We rent out small pick-and-place cells to firms that assemble electronics. The cells lift bare circuit boards and other light, flat work full of holes. Each customer brings new boards and brackets, and sets the cell up in a hurry. We need a spring-buffered suction pad with many small cups. It must keep its grip when part of its face lies over holes or past the board's edge.

The arm sets the pad down, travels 3 to 5 mm further, and only then switches the vacuum on. The pad always works face down, indoors, at 10 to 40 °C, in dust from cut boards. Crashes and overtightened nuts are normal. Customers must be able to change a worn suction face by hand, without losing small parts, and to square the face to the work at any angle.

The maker is a small pneumatic-handling firm. It has machining, sheet cutting, printing and rubber presses, and suppliers for castings, plastics, springs, extrusions, coatings and catalogue parts.

| Need | Target or limit |
|---|---|
| Yearly volume | 1,500 |
| Payload at -60 kPa | 0.5 kg, face fully covered; 0.25 kg, half covered |
| Holding force | 4 times the payload's weight |
| Clear patch that must give a grip | 9 x 9 mm, square to the face |
| Supply | -50 to -70 kPa, 60 L/min free suction, one 8 mm tube |
| Air lost with half the face uncovered | 5 L/min of free air at most |
| Buffer travel | 8 mm at least |
| Push on the work at 5 mm overtravel | 12 N at most |
| Work out of level | 1°, all cups sealing |
| Free turn of the face | 1.5° each way at most |
| Mount | M20 x 1, 20.5 mm hole, bracket 3 to 10 mm thick |
| Nut tightening | 15 N m |
| Knocks on the head | 200 N along the axis, 150 N across |
| Size, mass | 50 x 35 x 140 mm, 200 g |

## Design

**What the face must find and hold**

Four times 0.5 kg is 19.6 N. At -60 kPa that needs 19.6 / 0.06 = 327 mm² of sealed area. The 9 mm patch sets how that area is divided. A patch in any position holds a whole cup only if it is as wide as the pitch plus one lip. Cups of 6 mm at a pitch of 7 would need 13 mm. Lips of 3.5 mm at 4.5 mm need 8 mm.

Nine columns by six rows give 54 cups. Each seals on a circle of 3 mm, so the force is 54 x 7.07 mm² x 0.06 N/mm² = 23 N.

**Letting open holes shut themselves off**

With half the face uncovered, 27 cups may lose 5 L/min, or 0.19 L/min each. A plain restrictor that small is a hole of about 0.18 mm. It clogs, and it starves any cup that leaks slightly over a track.

I put a 1.5 mm steel ball over each cup instead. It lies in a 2 mm pocket and rises 1.2 mm to a 0.8 mm seat when its cup draws freely. I estimate that this takes 0.75 L/min as the vacuum comes on, or 0.5 L/min of free air at -60 kPa. A notch in the seat leaves a slit of about 0.018 mm². At 12 L/min per mm² and a flow factor of 0.6 it bleeds 0.13 L/min, so a cup that seals late can recover. Half the valves then lose 3.5 L/min, or 3.9 if a board's edge along the middle column opens 30.

**A buffer that passes a 20.5 mm hole**

The air has to reach a head that moves. A straight fitting on the side of the foot would reach 11 + 18.3 = 29.3 mm from the axis, past the 25 mm that half the length limit allows. So the air runs down a hollow stem and the fitting sits on top. The price is a tube that rises with the stem and needs a slack loop.

The stem slides in an M20 x 1 sleeve, whose thread root is about 18.8 mm. A PTFE-lined bush of 16 x 17 x 20 leaves 0.9 mm of steel under the thread; an 18 mm bush would leave 0.4 mm. With stem and sleeve coated, the stem has 0.055 mm of play.

The spring stands outside the stem, between foot and collar. It has 1.2 mm stainless wire, 18.5 mm mean diameter and 4.1 active coils. Its rate is 70,000 x 1.2⁴ / (8 x 18.5³ x 4.1) = 0.7 N/mm. Fitted 8.5 mm short of free length, it gives 6 N at rest and 13 N at the full 10 mm stroke. At 5 mm the work feels 0.7 x 13.5 = 9.5 N, plus about 1.1 N of moving weight: 10.6 N.

**Keeping the face square**

A square stem would stop rotation but could not use a round bush. I keep it round and mill a 2.1 mm groove in it for the 2 mm point of a guide screw in the collar. The 0.05 mm of play each side, at a radius near 7.6 mm, is about 0.4° each way. The groove's end also stops the stroke, 2 mm before the coils close. At that point the groove is still 2 mm below the bush, so its edge never scrapes the lining.

The head has its own adjustment. A spigot screwed into it stands in the foot, and a set screw bears in a groove all round the spigot. It locks at any angle, and the groove keeps the head from dropping.

**Crashes and spanners**

- *200 N upward* lands on the guide point. With 1.2 mm of lever and a section modulus of 0.785 mm³, it bends with about 306 MPa. Class 8.8 yields at 640.
- *200 N downward* lands through the stop cap on 29 mm² of the sleeve's top: 7 MPa.
- *150 N across*, at the manifold's lower edge, acts 63.5 mm below the bush. The stem there is 15.9 outside and 11 inside: 9,525 N mm / 305 mm³ = 31 MPa.
- *15 N m on a nut* pulls the sleeve with about 3,750 N, or 80 MPa over 47 mm². The side knock adds about 55 MPa with the bracket at the top of the thread. Steel that yields at 240 MPa bears both.

**A head that stacks and a pad that peels off**

The valve plate carries balls and pockets. A 0.3 mm nickel silver sheet carries the seats, with a foam gasket on each side. The manifold closes the stack and gathers the air in a 2 mm deep chamber. Four M2 screws could not squeeze solid rubber of this area, hence foam of 0.8 mm, closed to 0.55. The manifold's rim bears on the plate and sets that squeeze, whatever the screw torque.

The valves stand at 4.4 x 3.7 mm, closer than the cups. On the cup grid, a pocket would touch a corner screw.

Fifty-four separate cups would be a poor job for a customer in a hurry. One silicone pad carries them all. Its 3.7 mm nipples push into 3.3 mm ports, which seal each cup from the next and hold the pad without glue. Filter cloth moulded into the pad keeps dust off the valves and leaves with the worn pad. The balls stay shut in above.

**Making 1,500 a year**

Sleeve, nuts, stem, cap, plug and spigot are turned from bar. Manifold and valve plate are milled from 6061; a casting would still need its pocket, ports and threads cut. The moving parts are mostly aluminium, for low mass. Sleeve and nuts are nickel-plated free-cutting steel, because their threads are tightened for every new bracket.

Sheet and gaskets are laser cut, and the seats are then machined in one set-up so that the notches match. The spring is coiled. The pad is pressed in a split mould, since its folds are undercut. This shop's mould fills walls of 0.5 mm, which sets the cups' thickness.

Bush, guide screw, balls, dowels, screws, O-rings, bonded seal and the R1/8 push-in fitting are bought. There is no wiring.

**Building and servicing it**

Press the bush into the sleeve. Slide the spring and the sleeve onto the stem, lay in the O-ring and screw on the cap. Turn the collar's hole over the groove and fit the guide screw. Add nuts, fitting and plug.

Build the head upward from the valve plate: dowels, balls, gasket, seat sheet, gasket, manifold, screws. Push on the pad and screw in the sealed spigot. Then push the head into the foot, square it and tighten the set screw.

With the tube off, both nuts pass over cap and fitting, so the pad changes brackets without being opened.

**Check against the brief**

- *Volume:* the processes suit 1,500 a year; not costed.
- *Payload and holding force:* met at -60 kPa, except by the softest rubber with half the face covered. The whole face gives 4.7 times. Half the face gives the same factor once the open valves have shut, if the load's centre lies under the covered cups and 27 seal. An edge along the middle column leaves 24: 10.2 N, 4.2 times. The softest rubber should still give about 21 N, to be tested, but only 9.3 N from those 24. That misses the 9.8 N needed, so the pad needs a narrower hardness range or wider lips. At -50 kPa the whole face's factor falls to 3.9.
- *Clear patch:* met, 8 mm.
- *Supply:* one 8 mm tube, met. With every cup open the pad should draw about 40 L/min, to be tested.
- *Air lost:* 3.5 to 3.9 L/min by estimate, to be tested.
- *Travel:* met, 10 mm.
- *Push at 5 mm:* met, 10.6 N. It reaches 14 N at full stroke.
- *1° out of level:* to be tested. I expect all lips down at about 8 N.
- *Free turn:* met, about 0.4° each way, and 1° with all tolerances at their worst.
- *Mount:* met. Two nuts and a 10 mm bracket take 22 mm of 28 mm of full thread.
- *Nut torque and knocks:* the nut torque is met. Sleeve, stem and guide point also bear the knocks through the axis, by the stresses above; the set screw's hold on the head is to be tested. A head let go from full stroke hits the sleeve harder, with an estimated 145 MPa, to be tested.
- *Size:* met, 42 x 30.8 x 122.8 mm, the width over the nuts' corners.
- *Mass:* met, about 170 g by estimate.
- *Face changed by hand:* to be tested. Pushing it on should take about 60 N in all.
- *Any angle:* met.
- *10 to 40 °C:* met. 20 °C of warming takes about 0.004 mm of the stem's 0.055 mm play.
- *Dust:* the bush has no wiper, so its wear in board dust is to be tested.

Some weak spots stay open. A cup that leaks just under 0.5 L/min keeps its valve open and drains the supply; a lighter ball would shut sooner. A weak pump will not lift the balls at all, so each cell's flow must be measured at the pad. An off-centre blow can turn the head in the foot, and it must then be squared again. If the buyer rules that out, set screw and guide point must both grow. Silicone insulates, so static-sensitive assemblies would need another pad; I have to ask whether any will be lifted.

design.py (build123d, millimetres) builds the pieces and their assembly, and ends with product, the parts list, where each made piece names the folder of its shop programs. Its other words: bodies: what moves as one, the first standing still; joins: how the copies of a body hold; joints: a tree, each at 0 in the pose drawn; after: joints that move first; holds_by: the pair that keeps a setting, or hand, or load; stops: copies that meet at the end of a range; springs: their two ends; order: each copy with the way it comes from, and how far; show: about six seconds of the product at work; stands: false if it is held, hung or bolted down; mounted: what a wall, door or bench holds; comes_out: pulls right out; part_of: the larger machine; in_place: wound, tied or threaded where it sits; carries: the load of its use; yearly: how many are made in a year; spec: the ratings, loads, sizes and flows of such a product; tools: tool points with their payload.

FILE: design.py
"""Spring-buffered multi-cup vacuum pad, 42 x 30, with a ball valve over each of its 54 bellows cups."""

import math

from build123d import *


BREAK = 0.3  # edge break and lead-in
FINE_BREAK = 0.2
DEBURR = 0.1
PIPE_D, PIPE_PITCH = 9.728, 0.907  # 1/8 pipe thread: G to ISO 228, R and Rp to ISO 7-1
RING_CORD = 1  # all O-rings
RING_GLAND, RING_GROOVE = 0.8, 1.3  # squeezes them by 20%
FACE_GROOVE = 1.25  # radial room of an O-ring that seals on a face
SHEET = 0.3  # seat sheet
CUT_PLAY = 0.3  # a side, round seat sheet and gaskets

# Cup pad, silicone of 35 +-5 Shore A: softer lips draw in under the vacuum and let go early
CUP_COLUMNS, CUP_PITCH = 9, 4.5
CUP_ROWS = 6  # rows in all
CUP_H = 4.3
CUP_WALL = 0.5  # square to the flanks, the least that the mould fills
LIP_D = 3.5
LIP_EDGE, LIP_LAND = 0.3, 0.25  # a flat in place of a feather edge
WAIST_D, WAIST_Z = 2.2, 0.8
WAIST_BAND = 0.6  # height of the waist's bore
FOLD_D, FOLD_Z = 3.5, 1.5
FOLD_TIP_D, FOLD_TIP_Z = 4, 1.4  # where the fold's flanks would meet; a radius of one wall rounds it off to FOLD_D
NECK_D, NECK_Z = 2.7, 2.2
CUP_ROOT_D = 2.9
NECK_BORE = 1.4  # the neck is thick, and stays round under vacuum
PAD_T = 3.2
NIPPLE_D, NIPPLE_H = 3.7, 1.4  # one over each cup, 0.4 tight in its port: it seals that cup from the next and holds the pad
WINDOW_D = 2.2  # the nipple's bore, across which the screen lies bare
SCREEN_L, SCREEN_W, SCREEN_R, SCREEN_T = 40, 28, 1, 0.1  # filter cloth with meshes of 0.04, moulded into the pad

# Valve plate
PLATE_L, PLATE_W, PLATE_T = 41.5, 29.5, 4
LAND_L, LAND_W, LAND_H, LAND_R = 39.4, 27.4, 2.8, 2  # pilot that enters the manifold
LAND_PLAY = 0.1  # a side
PORT_D, PORT_DEPTH = 3.3, 1.8  # wider than a lip's bore, so that the vacuum holds the pad harder than the work can pull it
VALVE_PITCH_X, VALVE_PITCH_Y = 4.4, 3.7  # closer than the cups, to clear the screws
BALL_D = 1.5
POCKET_D, POCKET_DEPTH = 2, 2  # 0.75 L/min past the ball lifts it onto its seat, or 0.5 L/min of free air at -60 kPa
INLET_D, INLET_OFFSET, INLET_DEPTH = 0.8, 0.55, 5.1  # off centre, so that the resting ball leaves it open
SEAT_D = 0.8  # machined in one set-up with notches and dowel holes
BLEED_D, BLEED_OFFSET = 0.4, 0.3  # notch in each seat: a slit of 0.06 under the ball, which bleeds 0.13 L/min
GASKET_T, GASKET_GAP = 0.8, 0.55  # closed-cell foam on both sides of the seat sheet, free and squeezed by 31%
GASKET_HOLE = 2.2  # over each pocket
DOWEL_D, DOWEL_L, DOWEL_DEPTH = 2, 6, 3  # ISO 2338
DOWEL_SEAT = 2.03  # reamed slip fit in plate and seat sheet; the manifold shuts the dowels in
DOWEL_DRILL, DOWEL_DRILL_DEPTH, DOWEL_CLEAR = 1.8, 3.6, 2.1
SCREW_X, SCREW_Y = 15.5, 11.5
SCREW_D, SCREW_PITCH, SCREW_L, SCREW_HEAD, SCREW_KEY, SCREW_KEY_DEPTH = 2, 0.4, 10, 3.8, 1.5, 1.1  # ISO 4762
SCREW_CLEAR, SCREW_CUT_CLEAR = 2.2, 2.4  # drilled and cut
SCREW_TAP_DEPTH, SCREW_DRILL_DEPTH = 3.6, 4.2  # 3 is engaged

# Manifold
HEAD_L, HEAD_W, HEAD_H = 42, 30, 13
HEAD_R, HEAD_CHAMFER = 4, 1.2
COUNTERBORE_D = 4
COUNTERBORE_DEPTH = 3.2
STACK_DEPTH = LAND_H + SHEET + 2 * GASKET_GAP  # the rim bears on the plate, which sets the squeeze
CHAMBER_DEPTH, TRUNK_W, BRANCH_W = 2, 4, 1.6  # a trunk, and a branch over each column of valves
DOWEL_ROOM = 2.1

# Spigot between manifold and foot
SPIGOT_D, SPIGOT_PLAY, SPIGOT_H = 10, 0.08, 13.2  # the coats take 0.035 of the play
SPIGOT_THREAD_L = HEAD_H - STACK_DEPTH - CHAMBER_DEPTH  # G1/8 stud, ISO 228; it ends level with the chamber's roof, which keeps its mouth clear of the gasket
SPIGOT_BORE = 5.1
SPIGOT_KEY, SPIGOT_KEY_DEPTH = 5, 6
FLANGE_D, FLANGE_T = 15, 1.5
SPIGOT_RING, FLANGE_RING = 8, 10  # bores of the O-rings
SPIGOT_RINGS_Z = (3.4, 5.7)
LOCK_D, LOCK_W = 8.4, 3.2  # floor of the set screw's groove
VENT_W = 2  # slot across the top: joins groove and side port to the bore, clear of the set screw's point
RING_NECK = 0.8  # plain neck that centres a face ring
PIPE_RELIEF_D, RELIEF_W = 8.3, 1.5

# Stem
STEM_D = 16
STEM_PLAY = 0.09  # in the liner as pressed; the coats of stem and seat take 0.035 and leave 0.055
STEM_BORE = 6
FOOT_D, FOOT_H, FOOT_FLATS, FOOT_CHAMFER = 24, 14, 22, 0.4
FOOT_TURN = 24  # to the head
ROOT_R = 0.4
SIDE_Z = 9.8  # set screw and side port
SET_D, SET_PITCH, SET_KEY, SET_SINK = 4, 0.7, 2, 4.6
SET_L, SET_POINT = 5, 3.1  # ISO 4026
SOCKET_DEPTH, SOCKET_LEAD = 13.6, 0.6  # for the spigot
FLANGE_ROOM_D, FLANGE_ROOM_DEPTH = 15.6, 1.7
STROKE = 10  # ends where the guide groove's end meets the guide screw's point
SLOT_W, SLOT_FLOOR, SLOT_OVERRUN = 2.1, 5.9, 0.5  # guide groove; its floor from the axis
STEM_PILOT_D, STEM_PILOT_DEPTH = 12.1, 4  # takes the cap's neck
STEM_TAP_DEPTH, STEM_DRILL_DEPTH = 19, 22

# Guide screw, tapped into the collar; its plain dog point runs in the stem's groove
GUIDE_HEAD_D, GUIDE_HEAD_H, GUIDE_HEAD_R = 4.5, 2.4, 0.6
GUIDE_D, GUIDE_PITCH, GUIDE_THREAD_L, GUIDE_L = 3, 0.5, 2.5, 4.5
PIN_D = 2  # h9, a guide point as in DIN 922, which holds the head within 1 degree each way; 200 N at the end of the stroke bends it with 300 MPa, under half of what it bears
GUIDE_SLOT_W, GUIDE_SLOT_DEPTH = 0.6, 1

# Spring
WIRE, COIL_D, SPRING_TURN = 1.2, 18.5, 268
SPRING_GAP = 19.5  # from foot to collar
SPRING_SEAT_D, SPRING_SEAT = 20.2, 1  # recess in the collar
SPRING_FITTED = SPRING_GAP + SPRING_SEAT
ACTIVE_COILS = 4.1
SPRING_FREE = 29  # 0.7 N/mm: 6 N at rest, which seats the cups, and 13 N at full stroke

# Sleeve and nuts
SLEEVE_D, SLEEVE_PITCH, SLEEVE_L = 20, 1, 38  # M20 x 1, ISO 261
COLLAR_D, COLLAR_H = 22, 6.4
KNURL_TEETH, KNURL_DEPTH, KNURL_W = 86, 0.2, 0.5  # DIN 82 RAA 0.8
SLEEVE_RELIEF_D, SLEEVE_RELIEF_W = 18.7, 2
LEDGE_BORE, LEDGE_T = 16.2, 1  # the cap lands on top of it, and the liner stops under it
LINER_D, LINER_L = 17, 20  # a seat of 17 H7, above all that the guide groove sweeps
LINER_PRESS = 0.04  # as sold the bush is that much larger outside and inside; the seat closes it to 16 x 17
LINER_Z, LINER_LEAD_D = SLEEVE_L - LEDGE_T - LINER_L, 17.1
GUIDE_Z, GUIDE_SEAT, GUIDE_SPOT = COLLAR_H / 2, 10.7, 4.7
NUT_FLATS, NUT_CORNERS, NUT_H, NUT_CHAMFER = 27, 30.8, 6, 20  # the chamfer in degrees
NUT_RISE = 16.8  # lower nut over the collar's underside
LOWER_NUT_TURN, UPPER_NUT_TURN = 57, 40

# Stop cap
CAP_D, CAP_H, CAP_FLATS, CAP_TURN = 18, 8.5, 16, -40
CAP_THREAD_D, CAP_PITCH, CAP_THREAD_L, CAP_RELIEF_D = 12, 1, 17, 10.6
CAP_NECK = 3.5  # plain, so that the thread's relief lies below the port's hole
CAP_PORT_DEPTH, CAP_DRILL, CAP_DRILL_DEPTH = 8, 8.6, 10  # Rp1/8, minor diameter 8.57: the parallel port of ISO 7-1 that seals on a taper R1/8

# Side plug
PLUG_HEAD_D, PLUG_HEAD_H, PLUG_HEAD_R = 9, 1.2, 0.7
PLUG_D, PLUG_PITCH, PLUG_L, PLUG_RELIEF_D, PLUG_RELIEF_W = 5, 0.8, 6.3, 3.9, 1.3
PLUG_KEY, PLUG_KEY_DEPTH, PLUG_DRILL, PLUG_DRILL_DEPTH = 2.5, 1.7, 2.55, 2.2
WASHER_D, WASHER_T = 8, 0.5  # the bonded seal's steel ring, on which the head stops
WASHER_WEB, WASHER_BORE, WASHER_LIP = 6.8, 4.4, 0.6  # its lip, captive in the relief and squeezed by 17%

# Push-in fitting, R1/8 for 8 mm tube
TUBE_D, TUBE_DEPTH, FITTING_BORE = 8, 15.5, 6
FITTING_FLATS, FITTING_CORNERS, FITTING_HEX_H, FITTING_CHAMFER, FITTING_TURN = 14, 15.9, 9.4, 40, 50
FITTING_THREAD_L, FITTING_STANDOFF = 7.5, 1.5
BARREL_D, BARREL_TOP, BARREL_R = 13.5, 12, 1.2
RIM_D, RIM_TOP = 11.6, 13.5
BUTTON_L, BUTTON_W, BUTTON_T, BUTTON_R, BUTTON_TURN = 14.6, 11.5, 2, 0.6, 10
BUTTON_NECK_D, BUTTON_TRAVEL = 9.5, 1.3
BUTTON_GUIDE, BUTTON_PLAY, TUBE_PLAY = 4, 0.1, 0.2

# Heights over the cup lips
SCREEN_Z = CUP_H + (PAD_T - SCREEN_T) / 2
PLATE_Z = CUP_H + PAD_T
HEAD_Z = PLATE_Z + PLATE_T
LAND_Z = HEAD_Z + LAND_H
FOOT_Z = HEAD_Z + HEAD_H
SPRING_Z = FOOT_Z + FOOT_H
SLEEVE_Z = SPRING_Z + SPRING_GAP
CAP_Z = SLEEVE_Z + SLEEVE_L
FITTING_Z = CAP_Z + CAP_H + FITTING_STANDOFF
BUTTON_Z = FITTING_Z + RIM_TOP + BUTTON_TRAVEL
NUT_Z = SLEEVE_Z + NUT_RISE
STEM_L = CAP_Z - FOOT_Z
SLOT_TOP = SLEEVE_Z + GUIDE_Z - FOOT_Z + PIN_D / 2 + SLOT_OVERRUN  # the groove's ends, on the stem
SLOT_BOTTOM = SLOT_TOP - SLOT_OVERRUN - PIN_D - STROKE
BALL_Z = LAND_Z - POCKET_DEPTH + BALL_D / 2
BALL_LIFT = LAND_Z + GASKET_GAP - math.sqrt(BALL_D ** 2 - SEAT_D ** 2) / 2 - BALL_Z


def grid(pitch_x, pitch_y):
    """One place for each cup, row by row."""
    return [((i - (CUP_COLUMNS - 1) / 2) * pitch_x, (j - (CUP_ROWS - 1) / 2) * pitch_y) for j in range(CUP_ROWS) for i in range(CUP_COLUMNS)]


CUPS = grid(CUP_PITCH, CUP_PITCH)
VALVES = grid(VALVE_PITCH_X, VALVE_PITCH_Y)
INLETS = [(x, y + math.copysign(INLET_OFFSET, y)) for x, y in VALVES]
BLEEDS = [(x + BLEED_OFFSET, y) for x, y in VALVES]
SCREWS = [(i * SCREW_X, j * SCREW_Y) for i, j in ((-1, -1), (1, -1), (1, 1), (-1, 1))]
DOWELS = [(i * 1.5 * VALVE_PITCH_X, i * SCREW_Y) for i in (-1, 1)]
STACK_L, STACK_W = (size + 2 * (LAND_PLAY - CUT_PLAY) for size in (LAND_L, LAND_W))
TRUNK_L = (CUP_COLUMNS - 1) * VALVE_PITCH_X + BRANCH_W
BRANCH_L = (CUP_ROWS - 1) * VALVE_PITCH_Y + BRANCH_W

UP = (Align.CENTER, Align.CENTER, Align.MIN)
DOWN = (Align.CENTER, Align.CENTER, Align.MAX)


def half_section(*corners):
    """The outline of a turned shape, from (diameter, z) corners."""
    with BuildSketch(Plane.XZ) as section:
        Polygon(*[(d / 2, z) for d, z in corners], align=None)
    return section.sketch


def hexagon(flats, z):
    with BuildSketch(Plane.XY.offset(z)) as outline:
        RegularPolygon(flats / 2, 6, major_radius=False)
    return outline.sketch


def rims(part, d, z):
    """The round edges of that diameter at that height."""
    return part.edges().filter_by(GeomType.CIRCLE).filter_by(lambda e: abs(2 * e.radius - d) < 1e-3 and abs(e.arc_center.Z - z) < 1e-3)


def point_depth(d, to=0, angle=140):
    """How far a drill's point runs on, from its full diameter to a smaller one."""
    return (d - to) / 2 / math.tan(math.radians(angle / 2))


def make_cup():
    """One bellows cup of 1.5 folds, solid, its lip on z = 0."""
    with BuildPart() as cup:
        revolve(half_section((0, 0), (LIP_D, 0), (LIP_D, LIP_EDGE), (WAIST_D, WAIST_Z), (FOLD_TIP_D, FOLD_TIP_Z), (NECK_D, NECK_Z), (CUP_ROOT_D, CUP_H), (0, CUP_H)), Axis.Z)
        fillet(rims(cup, FOLD_TIP_D, FOLD_TIP_Z), CUP_WALL)
    return cup.part


def make_cup_bore():
    """The air in one cup, from its lip to the top of its nipple."""
    waist, fold, top = WAIST_D - 2 * CUP_WALL, FOLD_D - 2 * CUP_WALL, PLATE_Z + NIPPLE_H
    with BuildPart() as bore:
        revolve(half_section((0, 0), (LIP_D - 2 * LIP_LAND, 0), (waist, WAIST_Z - WAIST_BAND / 2), (waist, WAIST_Z + WAIST_BAND / 2), (fold, FOLD_Z),
                             (NECK_BORE, NECK_Z), (NECK_BORE, CUP_H), (WINDOW_D, SCREEN_Z), (WINDOW_D, top), (0, top)), Axis.Z)
        fillet(rims(bore, fold, FOLD_Z), DEBURR)
    return bore.part


def make_nipple():
    with BuildPart() as nipple:
        Cylinder(NIPPLE_D / 2, NIPPLE_H, align=UP)
        chamfer(rims(nipple, NIPPLE_D, NIPPLE_H), BREAK)
    return nipple.part


def make_screen():
    with BuildPart() as screen:
        with BuildSketch():
            RectangleRounded(SCREEN_L, SCREEN_W, SCREEN_R)
        extrude(amount=SCREEN_T)
    return screen.part


def make_cup_pad():
    """Between the cups the silicone fills the screen's weave."""
    cup, bore, nipple, screen = make_cup(), make_cup_bore(), make_nipple(), make_screen()
    with BuildPart() as pad:
        with Locations((0, 0, CUP_H)):
            Box(PLATE_L, PLATE_W, PAD_T, align=UP)
        with Locations((0, 0, PLATE_Z)), Locations(*CUPS):
            add(nipple)
        with Locations(*CUPS):
            add(cup)
            add(bore, mode=Mode.SUBTRACT)
        with Locations((0, 0, SCREEN_Z)):
            add(screen, mode=Mode.SUBTRACT)
    return pad.part


def make_valve_plate():
    top = PLATE_T + LAND_H
    with BuildPart() as plate:
        Box(PLATE_L, PLATE_W, PLATE_T, align=UP)
        with BuildSketch(Plane.XY.offset(PLATE_T)):
            RectangleRounded(LAND_L, LAND_W, LAND_R)
        extrude(amount=LAND_H)
        chamfer(plate.faces().sort_by(Axis.Z)[-1].edges(), BREAK)
        with Locations(Plane.XY.reverse()), Locations(*CUPS):
            CounterSinkHole(PORT_D / 2, PORT_D / 2 + DEBURR, PORT_DEPTH, 90)
        with Locations((0, 0, top)):
            with Locations(*INLETS):
                Hole(INLET_D / 2, INLET_DEPTH)
            with Locations(*VALVES):
                CounterSinkHole(POCKET_D / 2, POCKET_D / 2 + DEBURR, POCKET_DEPTH, 90)
            with Locations(*SCREWS):
                Hole(SCREW_D / 2, SCREW_TAP_DEPTH)
                Hole((SCREW_D - SCREW_PITCH) / 2, SCREW_DRILL_DEPTH)
            with Locations(*DOWELS):
                CounterSinkHole(DOWEL_SEAT / 2, DOWEL_D / 2 + FINE_BREAK, DOWEL_DEPTH, 90)
                Hole(DOWEL_DRILL / 2, DOWEL_DRILL_DEPTH)
    return plate.part


def stack_outline(screw_hole, dowel_hole):
    """What seat sheet and gaskets share."""
    with BuildSketch() as outline:
        RectangleRounded(STACK_L, STACK_W, LAND_R)
        with Locations(*SCREWS):
            Circle(screw_hole / 2, mode=Mode.SUBTRACT)
        with Locations(*DOWELS):
            Circle(dowel_hole / 2, mode=Mode.SUBTRACT)
    return outline.sketch


def make_seat_sheet():
    outline = stack_outline(SCREW_CUT_CLEAR, DOWEL_SEAT)
    with BuildPart() as sheet:
        extrude(outline, SHEET)
        with BuildSketch():
            with Locations(*VALVES):
                Circle(SEAT_D / 2)
            with Locations(*BLEEDS):
                Circle(BLEED_D / 2)
        extrude(amount=SHEET, mode=Mode.SUBTRACT)
    return sheet.part


def make_gasket():
    """The foam hugs the dowels, which place it."""
    outline = stack_outline(SCREW_CLEAR, DOWEL_D)
    with BuildPart() as gasket:
        extrude(outline, GASKET_T)
        with Locations(*VALVES):
            Hole(GASKET_HOLE / 2)
    return gasket.part


def make_manifold():
    with BuildPart() as manifold:
        Box(HEAD_L, HEAD_W, HEAD_H, align=UP)
        chamfer(manifold.edges().filter_by(Axis.X).group_by(Axis.Z)[-1], HEAD_CHAMFER)
        with BuildSketch(Plane.XZ) as shoulders:
            Rectangle(HEAD_L, HEAD_H, align=(Align.CENTER, Align.MIN))
            fillet(shoulders.vertices().group_by(Axis.Y)[-1], HEAD_R)
        extrude(amount=HEAD_W, both=True, mode=Mode.INTERSECT)
        with BuildSketch():
            RectangleRounded(LAND_L + 2 * LAND_PLAY, LAND_W + 2 * LAND_PLAY, LAND_R)
        extrude(amount=STACK_DEPTH, mode=Mode.SUBTRACT)
        chamfer(manifold.faces().sort_by(Axis.Z)[0].edges(), FINE_BREAK)
        with BuildSketch(Plane.XY.offset(STACK_DEPTH)):
            SlotOverall(TRUNK_L, TRUNK_W)
            with GridLocations(VALVE_PITCH_X, 0, CUP_COLUMNS, 1):
                SlotOverall(BRANCH_L, BRANCH_W, rotation=90)
        extrude(amount=CHAMBER_DEPTH, mode=Mode.SUBTRACT)
        with Locations(*DOWELS):
            Cylinder(DOWEL_CLEAR / 2, STACK_DEPTH + DOWEL_ROOM, align=UP, mode=Mode.SUBTRACT)
        with Locations((0, 0, HEAD_H)):
            CounterBoreHole(PIPE_D / 2, FLANGE_RING / 2 + FACE_GROOVE, RING_GLAND)  # G1/8
            with Locations(*SCREWS):
                CounterBoreHole(SCREW_CLEAR / 2, COUNTERBORE_D / 2, COUNTERBORE_DEPTH)
    return manifold.part


def make_spigot():
    """Its flange bears on z = 0."""
    shank = SPIGOT_D - SPIGOT_PLAY
    flank = (shank - LOCK_D) / 2
    with BuildPart() as spigot:
        revolve(half_section((0, -SPIGOT_THREAD_L), (PIPE_D, -SPIGOT_THREAD_L), (PIPE_D, 0), (FLANGE_D, 0), (FLANGE_D, FLANGE_T), (shank, FLANGE_T), (shank, SPIGOT_H), (0, SPIGOT_H)), Axis.Z)
        chamfer(rims(spigot, PIPE_D, -SPIGOT_THREAD_L), (PIPE_D - PIPE_RELIEF_D) / 2)
        chamfer(rims(spigot, FLANGE_D, FLANGE_T) + rims(spigot, shank, SPIGOT_H), BREAK)
        with Locations((0, 0, -RING_NECK - RELIEF_W / 2)):
            Cylinder(FLANGE_D / 2, RELIEF_W, mode=Mode.SUBTRACT)
            Cylinder(PIPE_RELIEF_D / 2, RELIEF_W)
        with Locations(*[(0, 0, z) for z in SPIGOT_RINGS_Z]):
            Cylinder(FLANGE_D / 2, RING_GROOVE, mode=Mode.SUBTRACT)
            Cylinder(SPIGOT_D / 2 - RING_GLAND, RING_GROOVE)
        revolve(half_section((shank, SIDE_Z - LOCK_W / 2 - flank), (shank, SIDE_Z + LOCK_W / 2 + flank), (LOCK_D, SIDE_Z + LOCK_W / 2), (LOCK_D, SIDE_Z - LOCK_W / 2)), Axis.Z, mode=Mode.SUBTRACT)
        Hole(SPIGOT_BORE / 2)
        extrude(hexagon(SPIGOT_KEY, SPIGOT_H), -SPIGOT_KEY_DEPTH, mode=Mode.SUBTRACT)
        with Locations((0, 0, SIDE_Z + LOCK_W / 2)):
            Box(FLANGE_D, VENT_W, SPIGOT_H, align=UP, mode=Mode.SUBTRACT)
    return spigot.part


def groove_outline(r, wider=0):
    """The guide groove at that distance from the stem's axis, wider by so much a side."""
    with BuildSketch(Plane.YZ.offset(r)) as outline:
        with Locations((0, (SLOT_TOP + SLOT_BOTTOM) / 2)):
            SlotOverall(SLOT_TOP - SLOT_BOTTOM + 2 * wider, SLOT_W + 2 * wider, rotation=90)
    return outline.sketch


def make_stem():
    """Its foot stands on z = 0; side port and guide groove face +x, the set screw -y."""
    rod = STEM_D - STEM_PLAY
    core = CAP_THREAD_D - CAP_PITCH
    with BuildPart() as stem:
        Cylinder(FOOT_D / 2, FOOT_H, align=UP)
        chamfer(stem.edges().filter_by(GeomType.CIRCLE), FOOT_CHAMFER)
        Cylinder(rod / 2, STEM_L, align=UP)
        fillet(rims(stem, rod, FOOT_H), ROOT_R)
        chamfer(rims(stem, rod, STEM_L), BREAK)
        Box(FOOT_FLATS, 2 * FOOT_D, STEM_L, align=UP, mode=Mode.INTERSECT)
        revolve(half_section(
            (0, 0), (FLANGE_ROOM_D + 2 * BREAK, 0), (FLANGE_ROOM_D, BREAK), (FLANGE_ROOM_D, FLANGE_ROOM_DEPTH),
            (SPIGOT_D + SOCKET_LEAD, FLANGE_ROOM_DEPTH), (SPIGOT_D, FLANGE_ROOM_DEPTH + SOCKET_LEAD), (SPIGOT_D, SOCKET_DEPTH),
            (STEM_BORE, SOCKET_DEPTH + point_depth(SPIGOT_D, STEM_BORE)), (STEM_BORE, STEM_L - STEM_DRILL_DEPTH - point_depth(core, STEM_BORE)),
            (core, STEM_L - STEM_DRILL_DEPTH), (core, STEM_L), (0, STEM_L)), Axis.Z, mode=Mode.SUBTRACT)
        with Locations((0, 0, STEM_L)):
            CounterBoreHole(CAP_THREAD_D / 2, CAP_THREAD_D / 2 + FACE_GROOVE, RING_GLAND, STEM_TAP_DEPTH)
            Hole(STEM_PILOT_D / 2, STEM_PILOT_DEPTH)
        extrude(groove_outline(SLOT_FLOOR), STEM_D, mode=Mode.SUBTRACT)
        loft([groove_outline(rod / 2 - BREAK), groove_outline(rod / 2 + BREAK, 2 * BREAK)], mode=Mode.SUBTRACT)  # breaks the groove's edge all round
        with Locations(Plane.YZ * Pos(0, SIDE_Z, FOOT_FLATS / 2)):
            CounterSinkHole(PLUG_D / 2, PLUG_D / 2 + BREAK, FOOT_FLATS / 2, 90)  # M5 side port
        with Locations(Plane.XZ * Pos(0, SIDE_Z, FOOT_D / 2)):
            CounterSinkHole(SET_D / 2, SET_SINK / 2, FOOT_D / 2, 90)
    return stem.part


def make_sleeve():
    """Its collar stands on z = 0; the guide screw faces +x."""
    with BuildPart() as sleeve:
        Cylinder(COLLAR_D / 2, COLLAR_H, align=UP)
        chamfer(sleeve.edges().filter_by(GeomType.CIRCLE), BREAK)
        with BuildSketch():
            with PolarLocations(COLLAR_D / 2, KNURL_TEETH):
                Polygon((-KNURL_DEPTH, 0), (0, -KNURL_W / 2), (0, KNURL_W / 2), align=None)
        extrude(amount=COLLAR_H, mode=Mode.SUBTRACT)
        Cylinder(SLEEVE_RELIEF_D / 2, SLEEVE_L, align=UP)
        run_out = (SLEEVE_D - SLEEVE_RELIEF_D) / 2
        start = COLLAR_H + SLEEVE_RELIEF_W
        revolve(half_section((0, start), (SLEEVE_RELIEF_D, start), (SLEEVE_D, start + run_out), (SLEEVE_D, SLEEVE_L - run_out), (SLEEVE_RELIEF_D, SLEEVE_L), (0, SLEEVE_L)), Axis.Z)
        revolve(half_section(
            (0, 0), (SPRING_SEAT_D, 0), (SPRING_SEAT_D, SPRING_SEAT), (LINER_LEAD_D + 2 * FINE_BREAK, SPRING_SEAT), (LINER_LEAD_D, SPRING_SEAT + FINE_BREAK),
            (LINER_LEAD_D, LINER_Z - BREAK), (LINER_D, LINER_Z), (LINER_D, LINER_Z + LINER_L), (LEDGE_BORE, LINER_Z + LINER_L),
            (LEDGE_BORE, SLEEVE_L - DEBURR), (LEDGE_BORE + 2 * DEBURR, SLEEVE_L), (0, SLEEVE_L)), Axis.Z, mode=Mode.SUBTRACT)
        with Locations(Plane.YZ * Pos(0, GUIDE_Z)):
            Cylinder(GUIDE_D / 2, COLLAR_D, align=UP, mode=Mode.SUBTRACT)
            with Locations((0, 0, GUIDE_SEAT)):
                Cylinder(GUIDE_SPOT / 2, COLLAR_D, align=UP, mode=Mode.SUBTRACT)
    return sleeve.part


def chamfered_hexagon(flats, corners, height, angle):
    """Half section of the turned shape that cuts back a hexagon's corners."""
    drop = (corners - flats) / 2 * math.tan(math.radians(angle))
    face = flats - BREAK
    return half_section((0, 0), (face, 0), (corners, drop), (corners, height - drop), (face, height), (0, height))


def make_nut():
    with BuildPart() as nut:
        extrude(hexagon(NUT_FLATS, 0), NUT_H)
        revolve(chamfered_hexagon(NUT_FLATS, NUT_CORNERS, NUT_H, NUT_CHAMFER), Axis.Z, mode=Mode.INTERSECT)
        Hole(SLEEVE_D / 2)
        chamfer(rims(nut, SLEEVE_D, 0) + rims(nut, SLEEVE_D, NUT_H), BREAK)
    return nut.part


def make_stop_cap():
    """It bears on stem and sleeve at z = 0."""
    with BuildPart() as cap:
        Cylinder(CAP_D / 2, CAP_H, align=UP)
        chamfer(rims(cap, CAP_D, CAP_H), BREAK)
        chamfer(rims(cap, CAP_D, 0), DEBURR)
        Box(CAP_FLATS, 2 * CAP_D, CAP_H, align=UP, mode=Mode.INTERSECT)
        Cylinder(CAP_THREAD_D / 2, CAP_THREAD_L, align=DOWN)
        chamfer(rims(cap, CAP_THREAD_D, -CAP_THREAD_L), (CAP_THREAD_D - CAP_RELIEF_D) / 2)
        with Locations((0, 0, -CAP_NECK - RELIEF_W / 2)):
            Cylinder(CAP_D / 2, RELIEF_W, mode=Mode.SUBTRACT)
            Cylinder(CAP_RELIEF_D / 2, RELIEF_W)
        floor = CAP_H - CAP_DRILL_DEPTH
        revolve(half_section((0, -CAP_THREAD_L), (STEM_BORE, -CAP_THREAD_L), (STEM_BORE, floor - point_depth(CAP_DRILL, STEM_BORE)), (CAP_DRILL, floor), (CAP_DRILL, CAP_H), (0, CAP_H)), Axis.Z, mode=Mode.SUBTRACT)
        with Locations((0, 0, CAP_H)):
            CounterSinkHole(PIPE_D / 2, PIPE_D / 2 + BREAK, CAP_PORT_DEPTH, 90)  # Rp1/8
    return cap.part


def make_side_plug():
    """Its head bears on z = 0."""
    with BuildPart() as plug:
        Cylinder(PLUG_HEAD_D / 2, PLUG_HEAD_H, align=UP)
        fillet(rims(plug, PLUG_HEAD_D, PLUG_HEAD_H), PLUG_HEAD_R)
        Cylinder(PLUG_D / 2, PLUG_L, align=DOWN)
        chamfer(rims(plug, PLUG_D, -PLUG_L), (PLUG_D - PLUG_RELIEF_D) / 2)
        with Locations((0, 0, -PLUG_RELIEF_W / 2)):
            Cylinder(PLUG_HEAD_D / 2, PLUG_RELIEF_W, mode=Mode.SUBTRACT)
            Cylinder(PLUG_RELIEF_D / 2, PLUG_RELIEF_W)
        with Locations((0, 0, PLUG_HEAD_H)):
            Hole(PLUG_DRILL / 2, PLUG_DRILL_DEPTH)
        extrude(hexagon(PLUG_KEY, PLUG_HEAD_H), -PLUG_KEY_DEPTH, mode=Mode.SUBTRACT)
    return plug.part


def make_spring():
    """The room that the coils take as fitted."""
    with BuildPart() as spring:
        Cylinder((COIL_D + WIRE) / 2, SPRING_FITTED, align=UP)
        Hole((COIL_D - WIRE) / 2)
    return spring.part


def make_liner():
    """As sold; it keeps its wall when it is pressed in."""
    with BuildPart() as liner:
        Cylinder((LINER_D + LINER_PRESS) / 2, LINER_L, align=UP)
        Hole((STEM_D + LINER_PRESS) / 2)
        chamfer(liner.edges().filter_by(GeomType.CIRCLE), DEBURR)
    return liner.part


def make_fitting_body():
    """Its hexagon starts at z = 0; grip ring and tube seal are captive in it."""
    with BuildPart() as body:
        extrude(hexagon(FITTING_FLATS, 0), FITTING_HEX_H)
        revolve(chamfered_hexagon(FITTING_FLATS, FITTING_CORNERS, FITTING_HEX_H, FITTING_CHAMFER), Axis.Z, mode=Mode.INTERSECT)
        Cylinder(BARREL_D / 2, BARREL_TOP, align=UP)
        fillet(rims(body, BARREL_D, BARREL_TOP), BARREL_R)
        Cylinder(RIM_D / 2, RIM_TOP, align=UP)
        fillet(rims(body, RIM_D, RIM_TOP), BREAK)
        Cylinder(PIPE_D / 2, FITTING_THREAD_L, align=DOWN)
        chamfer(rims(body, PIPE_D, -FITTING_THREAD_L), PIPE_PITCH / 2)
        Hole(FITTING_BORE / 2)
        with Locations((0, 0, RIM_TOP)):
            CounterBoreHole((TUBE_D + TUBE_PLAY) / 2, (BUTTON_NECK_D + BUTTON_PLAY) / 2, BUTTON_GUIDE + BUTTON_TRAVEL, TUBE_DEPTH - BUTTON_T - BUTTON_TRAVEL)
    return body.part


def make_release_button():
    with BuildPart() as button:
        with BuildSketch():
            SlotOverall(BUTTON_L, BUTTON_W)
        extrude(amount=BUTTON_T)
        fillet(button.faces().sort_by(Axis.Z)[-1].edges(), BUTTON_R)
        fillet(button.faces().sort_by(Axis.Z)[0].edges(), BREAK)
        Cylinder(BUTTON_NECK_D / 2, BUTTON_TRAVEL + BUTTON_GUIDE, align=DOWN)
        Hole((TUBE_D + TUBE_PLAY) / 2)
        chamfer(rims(button, TUBE_D + TUBE_PLAY, BUTTON_T), BREAK)
    return button.part


def make_guide_screw():
    """Its head bears on z = 0."""
    with BuildPart() as screw:
        Cylinder(GUIDE_HEAD_D / 2, GUIDE_HEAD_H, align=UP)
        fillet(rims(screw, GUIDE_HEAD_D, GUIDE_HEAD_H), GUIDE_HEAD_R)
        Cylinder(GUIDE_D / 2, GUIDE_THREAD_L, align=DOWN)
        chamfer(rims(screw, GUIDE_D, -GUIDE_THREAD_L), BREAK)
        Cylinder(PIN_D / 2, GUIDE_L, align=DOWN)
        chamfer(rims(screw, PIN_D, -GUIDE_L), FINE_BREAK)
        with Locations((0, 0, GUIDE_HEAD_H)):
            Box(2 * GUIDE_HEAD_D, GUIDE_SLOT_W, GUIDE_SLOT_DEPTH, align=DOWN, mode=Mode.SUBTRACT)
    return screw.part


def make_socket_screw():
    with BuildPart() as screw:
        Cylinder(SCREW_HEAD / 2, SCREW_D, align=UP)
        Cylinder(SCREW_D / 2, SCREW_L, align=DOWN)
        chamfer(rims(screw, SCREW_HEAD, SCREW_D) + rims(screw, SCREW_D, -SCREW_L), FINE_BREAK)
        extrude(hexagon(SCREW_KEY, SCREW_D), -SCREW_KEY_DEPTH, mode=Mode.SUBTRACT)
    return screw.part


def make_set_screw():
    with BuildPart() as screw:
        Cylinder(SET_D / 2, SET_L, align=DOWN)
        chamfer(rims(screw, SET_D, -SET_L), (SET_D - SET_POINT) / 2)
        extrude(hexagon(SET_KEY, 0), -SET_KEY, mode=Mode.SUBTRACT)
    return screw.part


def make_dowel():
    with BuildPart() as dowel:
        Cylinder(DOWEL_D / 2, DOWEL_L, align=UP)
        chamfer(dowel.edges().filter_by(GeomType.CIRCLE), FINE_BREAK)
    return dowel.part


def make_ball():
    with BuildPart() as ball:
        Sphere(BALL_D / 2)
    return ball.part


def make_o_ring(bore):
    with BuildPart() as ring:
        Torus((bore + RING_CORD) / 2, RING_CORD / 2)
    return ring.part


def make_plug_seal_ring():
    with BuildPart() as ring:
        Cylinder(WASHER_D / 2, WASHER_T)
        Hole(WASHER_WEB / 2)
    return ring.part


def make_plug_seal_lip():
    with BuildPart() as lip:
        Cylinder(WASHER_WEB / 2, WASHER_LIP)
        Hole(WASHER_BORE / 2)
    return lip.part


def height(z, turn=0):
    return Location((0, 0, z), (0, 0, turn))


def radial(r, z, turn):
    """On a radius at that height, the piece's z pointing outward."""
    return height(z, turn) * Location((r, 0, 0), (0, 90, 0))

if __name__ == "__main__":
    nut, ball, dowel, socket_screw = make_nut(), make_ball(), make_dowel(), make_socket_screw()
    spigot_ring, gasket = make_o_ring(SPIGOT_RING), make_gasket()
    assembly = Compound(children=[
        height(SLEEVE_Z, FOOT_TURN) * make_sleeve(),  # Sleeve-1
        height(SLEEVE_Z + LINER_Z) * make_liner(),  # Liner-1
        radial(GUIDE_SEAT, SLEEVE_Z + GUIDE_Z, FOOT_TURN) * make_guide_screw(),  # Guide screw-1
        height(NUT_Z, LOWER_NUT_TURN) * nut,  # Nut-1
        height(NUT_Z + NUT_H, UPPER_NUT_TURN) * nut,  # Nut-2
        height(SPRING_Z, SPRING_TURN) * make_spring(),  # Spring-1
        height(FOOT_Z, FOOT_TURN) * make_stem(),  # Stem-1
        height(CAP_Z - RING_GLAND / 2) * make_o_ring(CAP_THREAD_D),  # Cap O-ring-1
        height(CAP_Z, CAP_TURN) * make_stop_cap(),  # Stop cap-1
        height(FITTING_Z, FITTING_TURN) * make_fitting_body(),  # Fitting body-1
        height(BUTTON_Z, BUTTON_TURN) * make_release_button(),  # Release button-1
        radial(FOOT_FLATS / 2 + WASHER_T / 2, FOOT_Z + SIDE_Z, FOOT_TURN) * make_plug_seal_ring(),  # Plug seal ring-1
        radial(FOOT_FLATS / 2 + WASHER_T / 2, FOOT_Z + SIDE_Z, FOOT_TURN) * make_plug_seal_lip(),  # Plug seal lip-1
        radial(FOOT_FLATS / 2 + WASHER_T, FOOT_Z + SIDE_Z, FOOT_TURN) * make_side_plug(),  # Side plug-1
        radial(LOCK_D / 2 + SET_L, FOOT_Z + SIDE_Z, FOOT_TURN - 90) * make_set_screw(),  # Set screw-1
        height(FOOT_Z, FOOT_TURN) * make_spigot(),  # Spigot-1
        *[height(FOOT_Z + z) * spigot_ring for z in SPIGOT_RINGS_Z],  # Spigot O-ring
        height(FOOT_Z - RING_GLAND / 2) * make_o_ring(FLANGE_RING),  # Flange O-ring-1
        height(HEAD_Z) * make_manifold(),  # Manifold-1
        *[Location((x, y, FOOT_Z - COUNTERBORE_DEPTH)) * socket_screw for x, y in SCREWS],  # Socket screw
        *[height(LAND_Z + (GASKET_GAP - GASKET_T) / 2 + z) * gasket for z in (0, GASKET_GAP + SHEET)],  # Gasket
        height(LAND_Z + GASKET_GAP) * make_seat_sheet(),  # Seat sheet-1
        *[Location((x, y, BALL_Z)) * ball for x, y in VALVES],  # Valve ball
        *[Location((x, y, LAND_Z - DOWEL_DEPTH)) * dowel for x, y in DOWELS],  # Dowel
        height(PLATE_Z) * make_valve_plate(),  # Valve plate-1
        height(SCREEN_Z) * make_screen(),  # Screen-1
        height(0) * make_cup_pad(),  # Cup pad-1
    ])


def copies(name, count):
    return [f"{name}-{k + 1}" for k in range(count)]


def thread(male, d, pitch, start, end):
    return {"male": male, "d": d, "pitch": pitch, "from": list(start), "to": list(end)}


def outward(turn):
    return [math.cos(math.radians(turn)), math.sin(math.radians(turn)), 0]


ABOVE, BELOW = [0, 0, 1], [0, 0, -1]
BALLS = copies("Valve ball", len(VALVES))
VALVE_NAMES = [f"valve {k + 1}" for k in range(len(VALVES))]
UNCOVERED = [valve for valve, (x, _) in zip(VALVE_NAMES, VALVES) if x > 0]
FITTING = "push-in pneumatic fitting R1/8, 8 mm tube, straight, oval button, 10 bar"
PLUG_SEAL = "bonded seal for M5 ports, 8 x 0.5, nitrile on steel"
NUT_DOWN = -360 * (NUT_RISE - COLLAR_H) / SLEEVE_PITCH
NUT_UP = 360 * (SLEEVE_L - NUT_RISE - NUT_H) / SLEEVE_PITCH
PAYLOAD = 0.5  # kg, all cups sealed at -60 kPa, where lips that seal on a circle of 3 give 23 N; half of it with half the cups
PUSH, KNOCK = 200, 150  # N on the head, along the stem and across it
NUT_TORQUE = 15  # N m

# Supply: vacuum of -50 to -70 kPa and 60 L/min from the host's pump and valve, through one 8 mm tube. Nothing in the pad is electric.
# Spring and head press the cups in by 0.25 mm before the buffer moves (7 N), and by 0.45 mm at half its stroke; their bellows are no joints
# The vacuum is switched on once the cups are down. Uncovered cups shut at 40 L/min for all 54, and then bleed 7 L/min; a late one recovers through its notch
# Cap (4 N m), spigot (4 N m), guide screw (0.6 N m), socket screws (0.2 N m) and side plug (0.8 N m) take a medium threadlocker
product = {
    "name": "Spring buffer multi-cup suction pad 42 x 30",
    "yearly": 1500,
    "pieces": {
        "Sleeve": {"folder": "sleeve", "material": "free-cutting steel 11SMnPb30", "finish": "#deded9 nickel", "threads": [
            thread(True, SLEEVE_D, SLEEVE_PITCH, (0, 0, SLEEVE_L), (0, 0, COLLAR_H + SLEEVE_RELIEF_W)),
            thread(False, GUIDE_D, GUIDE_PITCH, (GUIDE_SEAT, 0, GUIDE_Z), (LINER_LEAD_D / 2, 0, GUIDE_Z))]},
        "Nut": {"folder": "nut", "material": "free-cutting steel 11SMnPb30", "finish": "#cfd0d1 nickel", "threads": [
            thread(False, SLEEVE_D, SLEEVE_PITCH, (0, 0, 0), (0, 0, NUT_H))]},
        "Spring": {"folder": "spring", "material": "stainless steel 304", "finish": "stainless steel"},  # spring-hard wire
        "Stem": {"folder": "stem", "material": "aluminium 6061-T6", "finish": "#666667 anodised aluminium", "threads": [
            thread(False, CAP_THREAD_D, CAP_PITCH, (0, 0, STEM_L - STEM_PILOT_DEPTH), (0, 0, STEM_L - STEM_TAP_DEPTH)),
            thread(False, PLUG_D, PLUG_PITCH, (FOOT_FLATS / 2, 0, SIDE_Z), (SPIGOT_D / 2, 0, SIDE_Z)),
            thread(False, SET_D, SET_PITCH, (0, -FOOT_D / 2, SIDE_Z), (0, -SPIGOT_D / 2, SIDE_Z))]},
        "Stop cap": {"folder": "stop_cap", "material": "aluminium 6061-T6", "finish": "#666667 anodised aluminium", "threads": [
            thread(True, CAP_THREAD_D, CAP_PITCH, (0, 0, -CAP_NECK - RELIEF_W), (0, 0, -CAP_THREAD_L)),
            thread(False, PIPE_D, PIPE_PITCH, (0, 0, CAP_H), (0, 0, CAP_H - CAP_PORT_DEPTH))]},
        "Side plug": {"folder": "side_plug", "material": "brass C360", "finish": "#deded9 nickel", "threads": [
            thread(True, PLUG_D, PLUG_PITCH, (0, 0, -PLUG_RELIEF_W), (0, 0, -PLUG_L))]},
        "Spigot": {"folder": "spigot", "material": "aluminium 7075-T6", "finish": "anodised aluminium", "threads": [
            thread(True, PIPE_D, PIPE_PITCH, (0, 0, -RING_NECK - RELIEF_W), (0, 0, -SPIGOT_THREAD_L))]},
        "Manifold": {"folder": "manifold", "material": "aluminium 6061-T6", "finish": "#3a3b3b anodised aluminium", "threads": [
            thread(False, PIPE_D, PIPE_PITCH, (0, 0, HEAD_H - RING_GLAND), (0, 0, STACK_DEPTH))]},
        "Valve plate": {"folder": "valve_plate", "material": "aluminium 6061-T6", "finish": "#3a3b3b anodised aluminium"},
        "Seat sheet": {"folder": "seat_sheet", "material": "nickel silver", "finish": "nickel"},
        "Screen": {"folder": "screen", "material": "fabric", "finish": "white plastic"},  # heat-set polyester monofilament
        "Gasket": {"folder": "gasket", "material": "foam", "finish": "black rubber"},  # fine closed-cell silicone foam
        "Cup pad": {"folder": "cup_pad", "material": "silicone", "finish": "#2189f2 rubber"},
        "Liner": {"bought": "wrapped bush 16 x 17 x 20, PTFE on bronze mesh", "material": "PTFE on bronze mesh", "finish": "dark grey plastic", "grams": 2.2},
        "Guide screw": {"bought": "slotted pan head screw M3 x 4.5, small head, dog point 2 h9, class 8.8", "material": "bolt steel 23MnB4", "finish": "#deded9 nickel", "grams": 0.4, "threads": [
            thread(True, GUIDE_D, GUIDE_PITCH, (0, 0, 0), (0, 0, -GUIDE_THREAD_L))]},
        # The fitting's thread is tapered and comes coated with sealant
        "Fitting body": {"bought": FITTING, "material": "brass", "finish": "#e6e6e3 nickel", "grams": 14, "threads": [
            thread(True, PIPE_D, PIPE_PITCH, (0, 0, 0), (0, 0, -FITTING_THREAD_L))]},
        "Release button": {"bought": FITTING, "material": "acetal (POM)", "finish": "white plastic", "grams": 0.4},
        "Plug seal ring": {"bought": PLUG_SEAL, "material": "steel", "finish": "blackened steel"},
        "Plug seal lip": {"bought": PLUG_SEAL, "material": "rubber NBR", "finish": "black rubber"},
        # The set screw (1 N m) is coated all round with polyamide, DIN 267-28, which seals its hole, locks it and bears resetting
        "Set screw": {"bought": "ISO4026 M4x5", "finish": "blackened steel"},
        "Socket screw": {"bought": "ISO4762 M2x10", "finish": "blackened steel"},
        "Dowel": {"bought": "ISO2338 2x6", "material": "stainless steel 304", "finish": "stainless steel"},
        "Valve ball": {"bought": "BALL 1.5", "material": "stainless steel 304"},
        "Cap O-ring": {"bought": "ORING 12x1", "material": "rubber NBR"},
        "Flange O-ring": {"bought": "ORING 10x1", "material": "rubber NBR"},
        "Spigot O-ring": {"bought": "ORING 8x1", "material": "rubber NBR"},
    },
    "bodies": {
        "sleeve": ["Sleeve-1", "Liner-1", "Guide screw-1", "Spring-1"],
        "head": ["Stem-1", "Cap O-ring-1", "Stop cap-1", "Fitting body-1", "Plug seal ring-1", "Plug seal lip-1", "Side plug-1", "Set screw-1", "Spigot-1",
                 *copies("Spigot O-ring", 2), "Flange O-ring-1", "Manifold-1", *copies("Socket screw", 4), *copies("Gasket", 2), "Seat sheet-1",
                 *copies("Dowel", 2), "Valve plate-1", "Screen-1", "Cup pad-1"],
        "lower nut": ["Nut-1"],
        "upper nut": ["Nut-2"],
        "button": ["Release button-1"],
        **{valve: [ball] for valve, ball in zip(VALVE_NAMES, BALLS)},
    },
    "joins": [
        ["Liner-1", "Sleeve-1", "press"],
        # Pad and screen are one spare: it peels off from a corner by hand and pushes on with about 60 N, and the valves stay shut in
        ["Cup pad-1", "Screen-1", "overmould"],
        ["Cup pad-1", "Valve plate-1", "press"],
    ],
    "joints": [
        {"name": "buffer", "type": "slide", "on": "sleeve", "moves": "head", "at": [0, 0, SLEEVE_Z], "axis": ABOVE, "range": [0, STROKE]},
        # Either nut runs the whole thread once the other is out of its way, and the lower one comes off after the upper
        {"name": "lower nut", "type": "screw", "on": "sleeve", "moves": "lower nut", "at": [0, 0, NUT_Z], "axis": ABOVE, "pitch": SLEEVE_PITCH, "range": [NUT_DOWN, NUT_UP],
         "after": {"upper nut": NUT_UP}},
        {"name": "upper nut", "type": "screw", "on": "sleeve", "moves": "upper nut", "at": [0, 0, NUT_Z + NUT_H], "axis": ABOVE, "pitch": SLEEVE_PITCH, "range": [NUT_DOWN, NUT_UP],
         "after": {"lower nut": NUT_DOWN}, "comes_out": True},
        {"name": "tube release", "type": "slide", "on": "head", "moves": "button", "at": [0, 0, BUTTON_Z], "axis": BELOW, "range": [0, BUTTON_TRAVEL]},
        # Air lifts each ball and its weight drops it; it also rolls, with 0.25 of play a side
        *[{"name": valve, "type": "slide", "on": "head", "moves": valve, "at": [x, y, BALL_Z], "axis": ABOVE, "range": [0, BALL_LIFT], "holds_by": "load"}
          for valve, (x, y) in zip(VALVE_NAMES, VALVES)],
    ],
    "stops": [
        {"joint": "buffer", "at": 0, "between": ["Stop cap-1", "Sleeve-1"]},
        {"joint": "buffer", "at": STROKE, "between": ["Stem-1", "Guide screw-1"]},
        {"joint": "lower nut", "at": NUT_DOWN, "between": ["Nut-1", "Sleeve-1"]},
        {"joint": "lower nut", "at": NUT_UP, "between": ["Nut-1", "Nut-2"]},
        {"joint": "upper nut", "at": NUT_DOWN, "between": ["Nut-2", "Nut-1"]},
        {"joint": "tube release", "at": BUTTON_TRAVEL, "between": ["Release button-1", "Fitting body-1"]},
        *[{"joint": valve, "at": lift, "between": [ball, stop]} for valve, ball in zip(VALVE_NAMES, BALLS) for lift, stop in ((0, "Valve plate-1"), (BALL_LIFT, "Seat sheet-1"))],
    ],
    "springs": [{"copy": "Spring-1", "from": ["head", [0, 0, SPRING_Z]], "to": ["sleeve", [0, 0, SLEEVE_Z + SPRING_SEAT]]}],
    "order": [
        {"put": ["Stem-1"]},
        {"put": ["Spring-1"], "from": ABOVE, "travel": 62},
        {"group": "lined sleeve", "steps": [
            {"put": ["Sleeve-1"]},
            {"put": ["Liner-1"], "from": BELOW, "travel": 40}]},
        {"put": ["@lined sleeve"], "from": ABOVE, "travel": 78},
        {"put": ["Cap O-ring-1"], "from": ABOVE, "travel": 84},
        {"put": ["Stop cap-1"], "from": ABOVE, "travel": 106},
        {"put": ["Guide screw-1"], "from": outward(FOOT_TURN), "travel": 20},  # its hole is turned over the groove, which is in view under the collar
        {"put": ["Nut-1"], "from": ABOVE, "travel": 140},
        {"put": ["Nut-2"], "from": ABOVE, "travel": 146},
        {"put": ["Fitting body-1", "Release button-1"], "from": ABOVE, "travel": 144},
        {"group": "plug", "steps": [
            {"put": ["Side plug-1"]},
            {"put": ["Plug seal ring-1", "Plug seal lip-1"], "from": outward(FOOT_TURN + 180), "travel": 8}]},
        {"put": ["@plug"], "from": outward(FOOT_TURN), "travel": 18},
        {"group": "sealed spigot", "steps": [
            {"put": ["Spigot-1"]},
            {"put": ["Spigot O-ring-1"], "from": ABOVE, "travel": 13},
            {"put": ["Spigot O-ring-2"], "from": ABOVE, "travel": 14}]},
        {"group": "screened pad", "steps": [  # as it leaves the mould
            {"put": ["Screen-1"]},
            {"put": ["Cup pad-1"], "in_place": "poured"}]},
        {"group": "suction head", "steps": [
            {"put": ["Valve plate-1"]},
            {"put": copies("Dowel", 2), "from": ABOVE, "travel": 8},
            {"put": BALLS, "from": ABOVE, "travel": 10},
            {"put": ["Gasket-1"], "from": ABOVE, "travel": 15},
            {"put": ["Seat sheet-1"], "from": ABOVE, "travel": 22},
            {"put": ["Gasket-2"], "from": ABOVE, "travel": 29},
            {"put": ["Manifold-1"], "from": ABOVE, "travel": 40},
            {"put": copies("Socket screw", 4), "from": ABOVE, "travel": 56},
            {"put": ["@screened pad"], "from": BELOW, "travel": 15},
            {"put": ["Flange O-ring-1"], "from": ABOVE, "travel": 45},
            {"put": ["@sealed spigot"], "from": ABOVE, "travel": 56}]},
        {"put": ["@suction head"], "from": BELOW, "travel": 82},
        {"put": ["Set screw-1"], "from": outward(FOOT_TURN - 90), "travel": 15},
    ],
    "show": [
        {"move": {"upper nut": 1080, "lower nut": -720, "tube release": BUTTON_TRAVEL}, "seconds": 1.2},
        {"move": {"buffer": STROKE, "tube release": 0}, "seconds": 1.1},
        {"move": {"buffer": 0, **dict.fromkeys(UNCOVERED, BALL_LIFT)}, "seconds": 0.9},
        {"move": {"buffer": STROKE / 2, **dict.fromkeys(UNCOVERED, 0)}, "seconds": 0.8},
        {"move": {"buffer": 0}, "seconds": 0.8},
        {"move": {"upper nut": 0, "lower nut": 0}, "seconds": 1.2},
    ],
    "tools": [{"on": "Cup pad-1", "at": [0, 0, 0], "payload_kg": PAYLOAD}],
    "carries": [{"on": ["Cup pad-1"], "newtons": 10 * PAYLOAD}],
    "stands": False,
    "mounted": ["Sleeve-1"],  # the host's bracket, 3 to 10 thick, is clamped between the nuts
    "part_of": "pick-and-place robot",
    "spec": {
        "size": [HEAD_L, None, BUTTON_Z + BUTTON_T],
        "grams": 170,
        "mates": [["Sleeve-1", "M20x1"]],
        "loads": [
            {"joint": "buffer", "newtons": PUSH},
            {"on": "Manifold-1", "newtons": PUSH, "way": BELOW},
            {"on": "Manifold-1", "newtons": KNOCK, "way": [1, 0, 0]},
            {"joint": "upper nut", "newton_metres": NUT_TORQUE},
        ],
        # A valve stays open while its cup leaks less than 0.5 L/min; shut, it still bleeds 0.13 L/min through its notch
        "flows": [{"of": "air", "bar": -0.6, "in": [0, CUP_PITCH / 2, WAIST_Z], "out": [0, 0, BUTTON_Z], "bore": SEAT_D,
                   "open": dict.fromkeys(VALVE_NAMES, 0), "shut": dict.fromkeys(VALVE_NAMES, BALL_LIFT)}],
    },
}
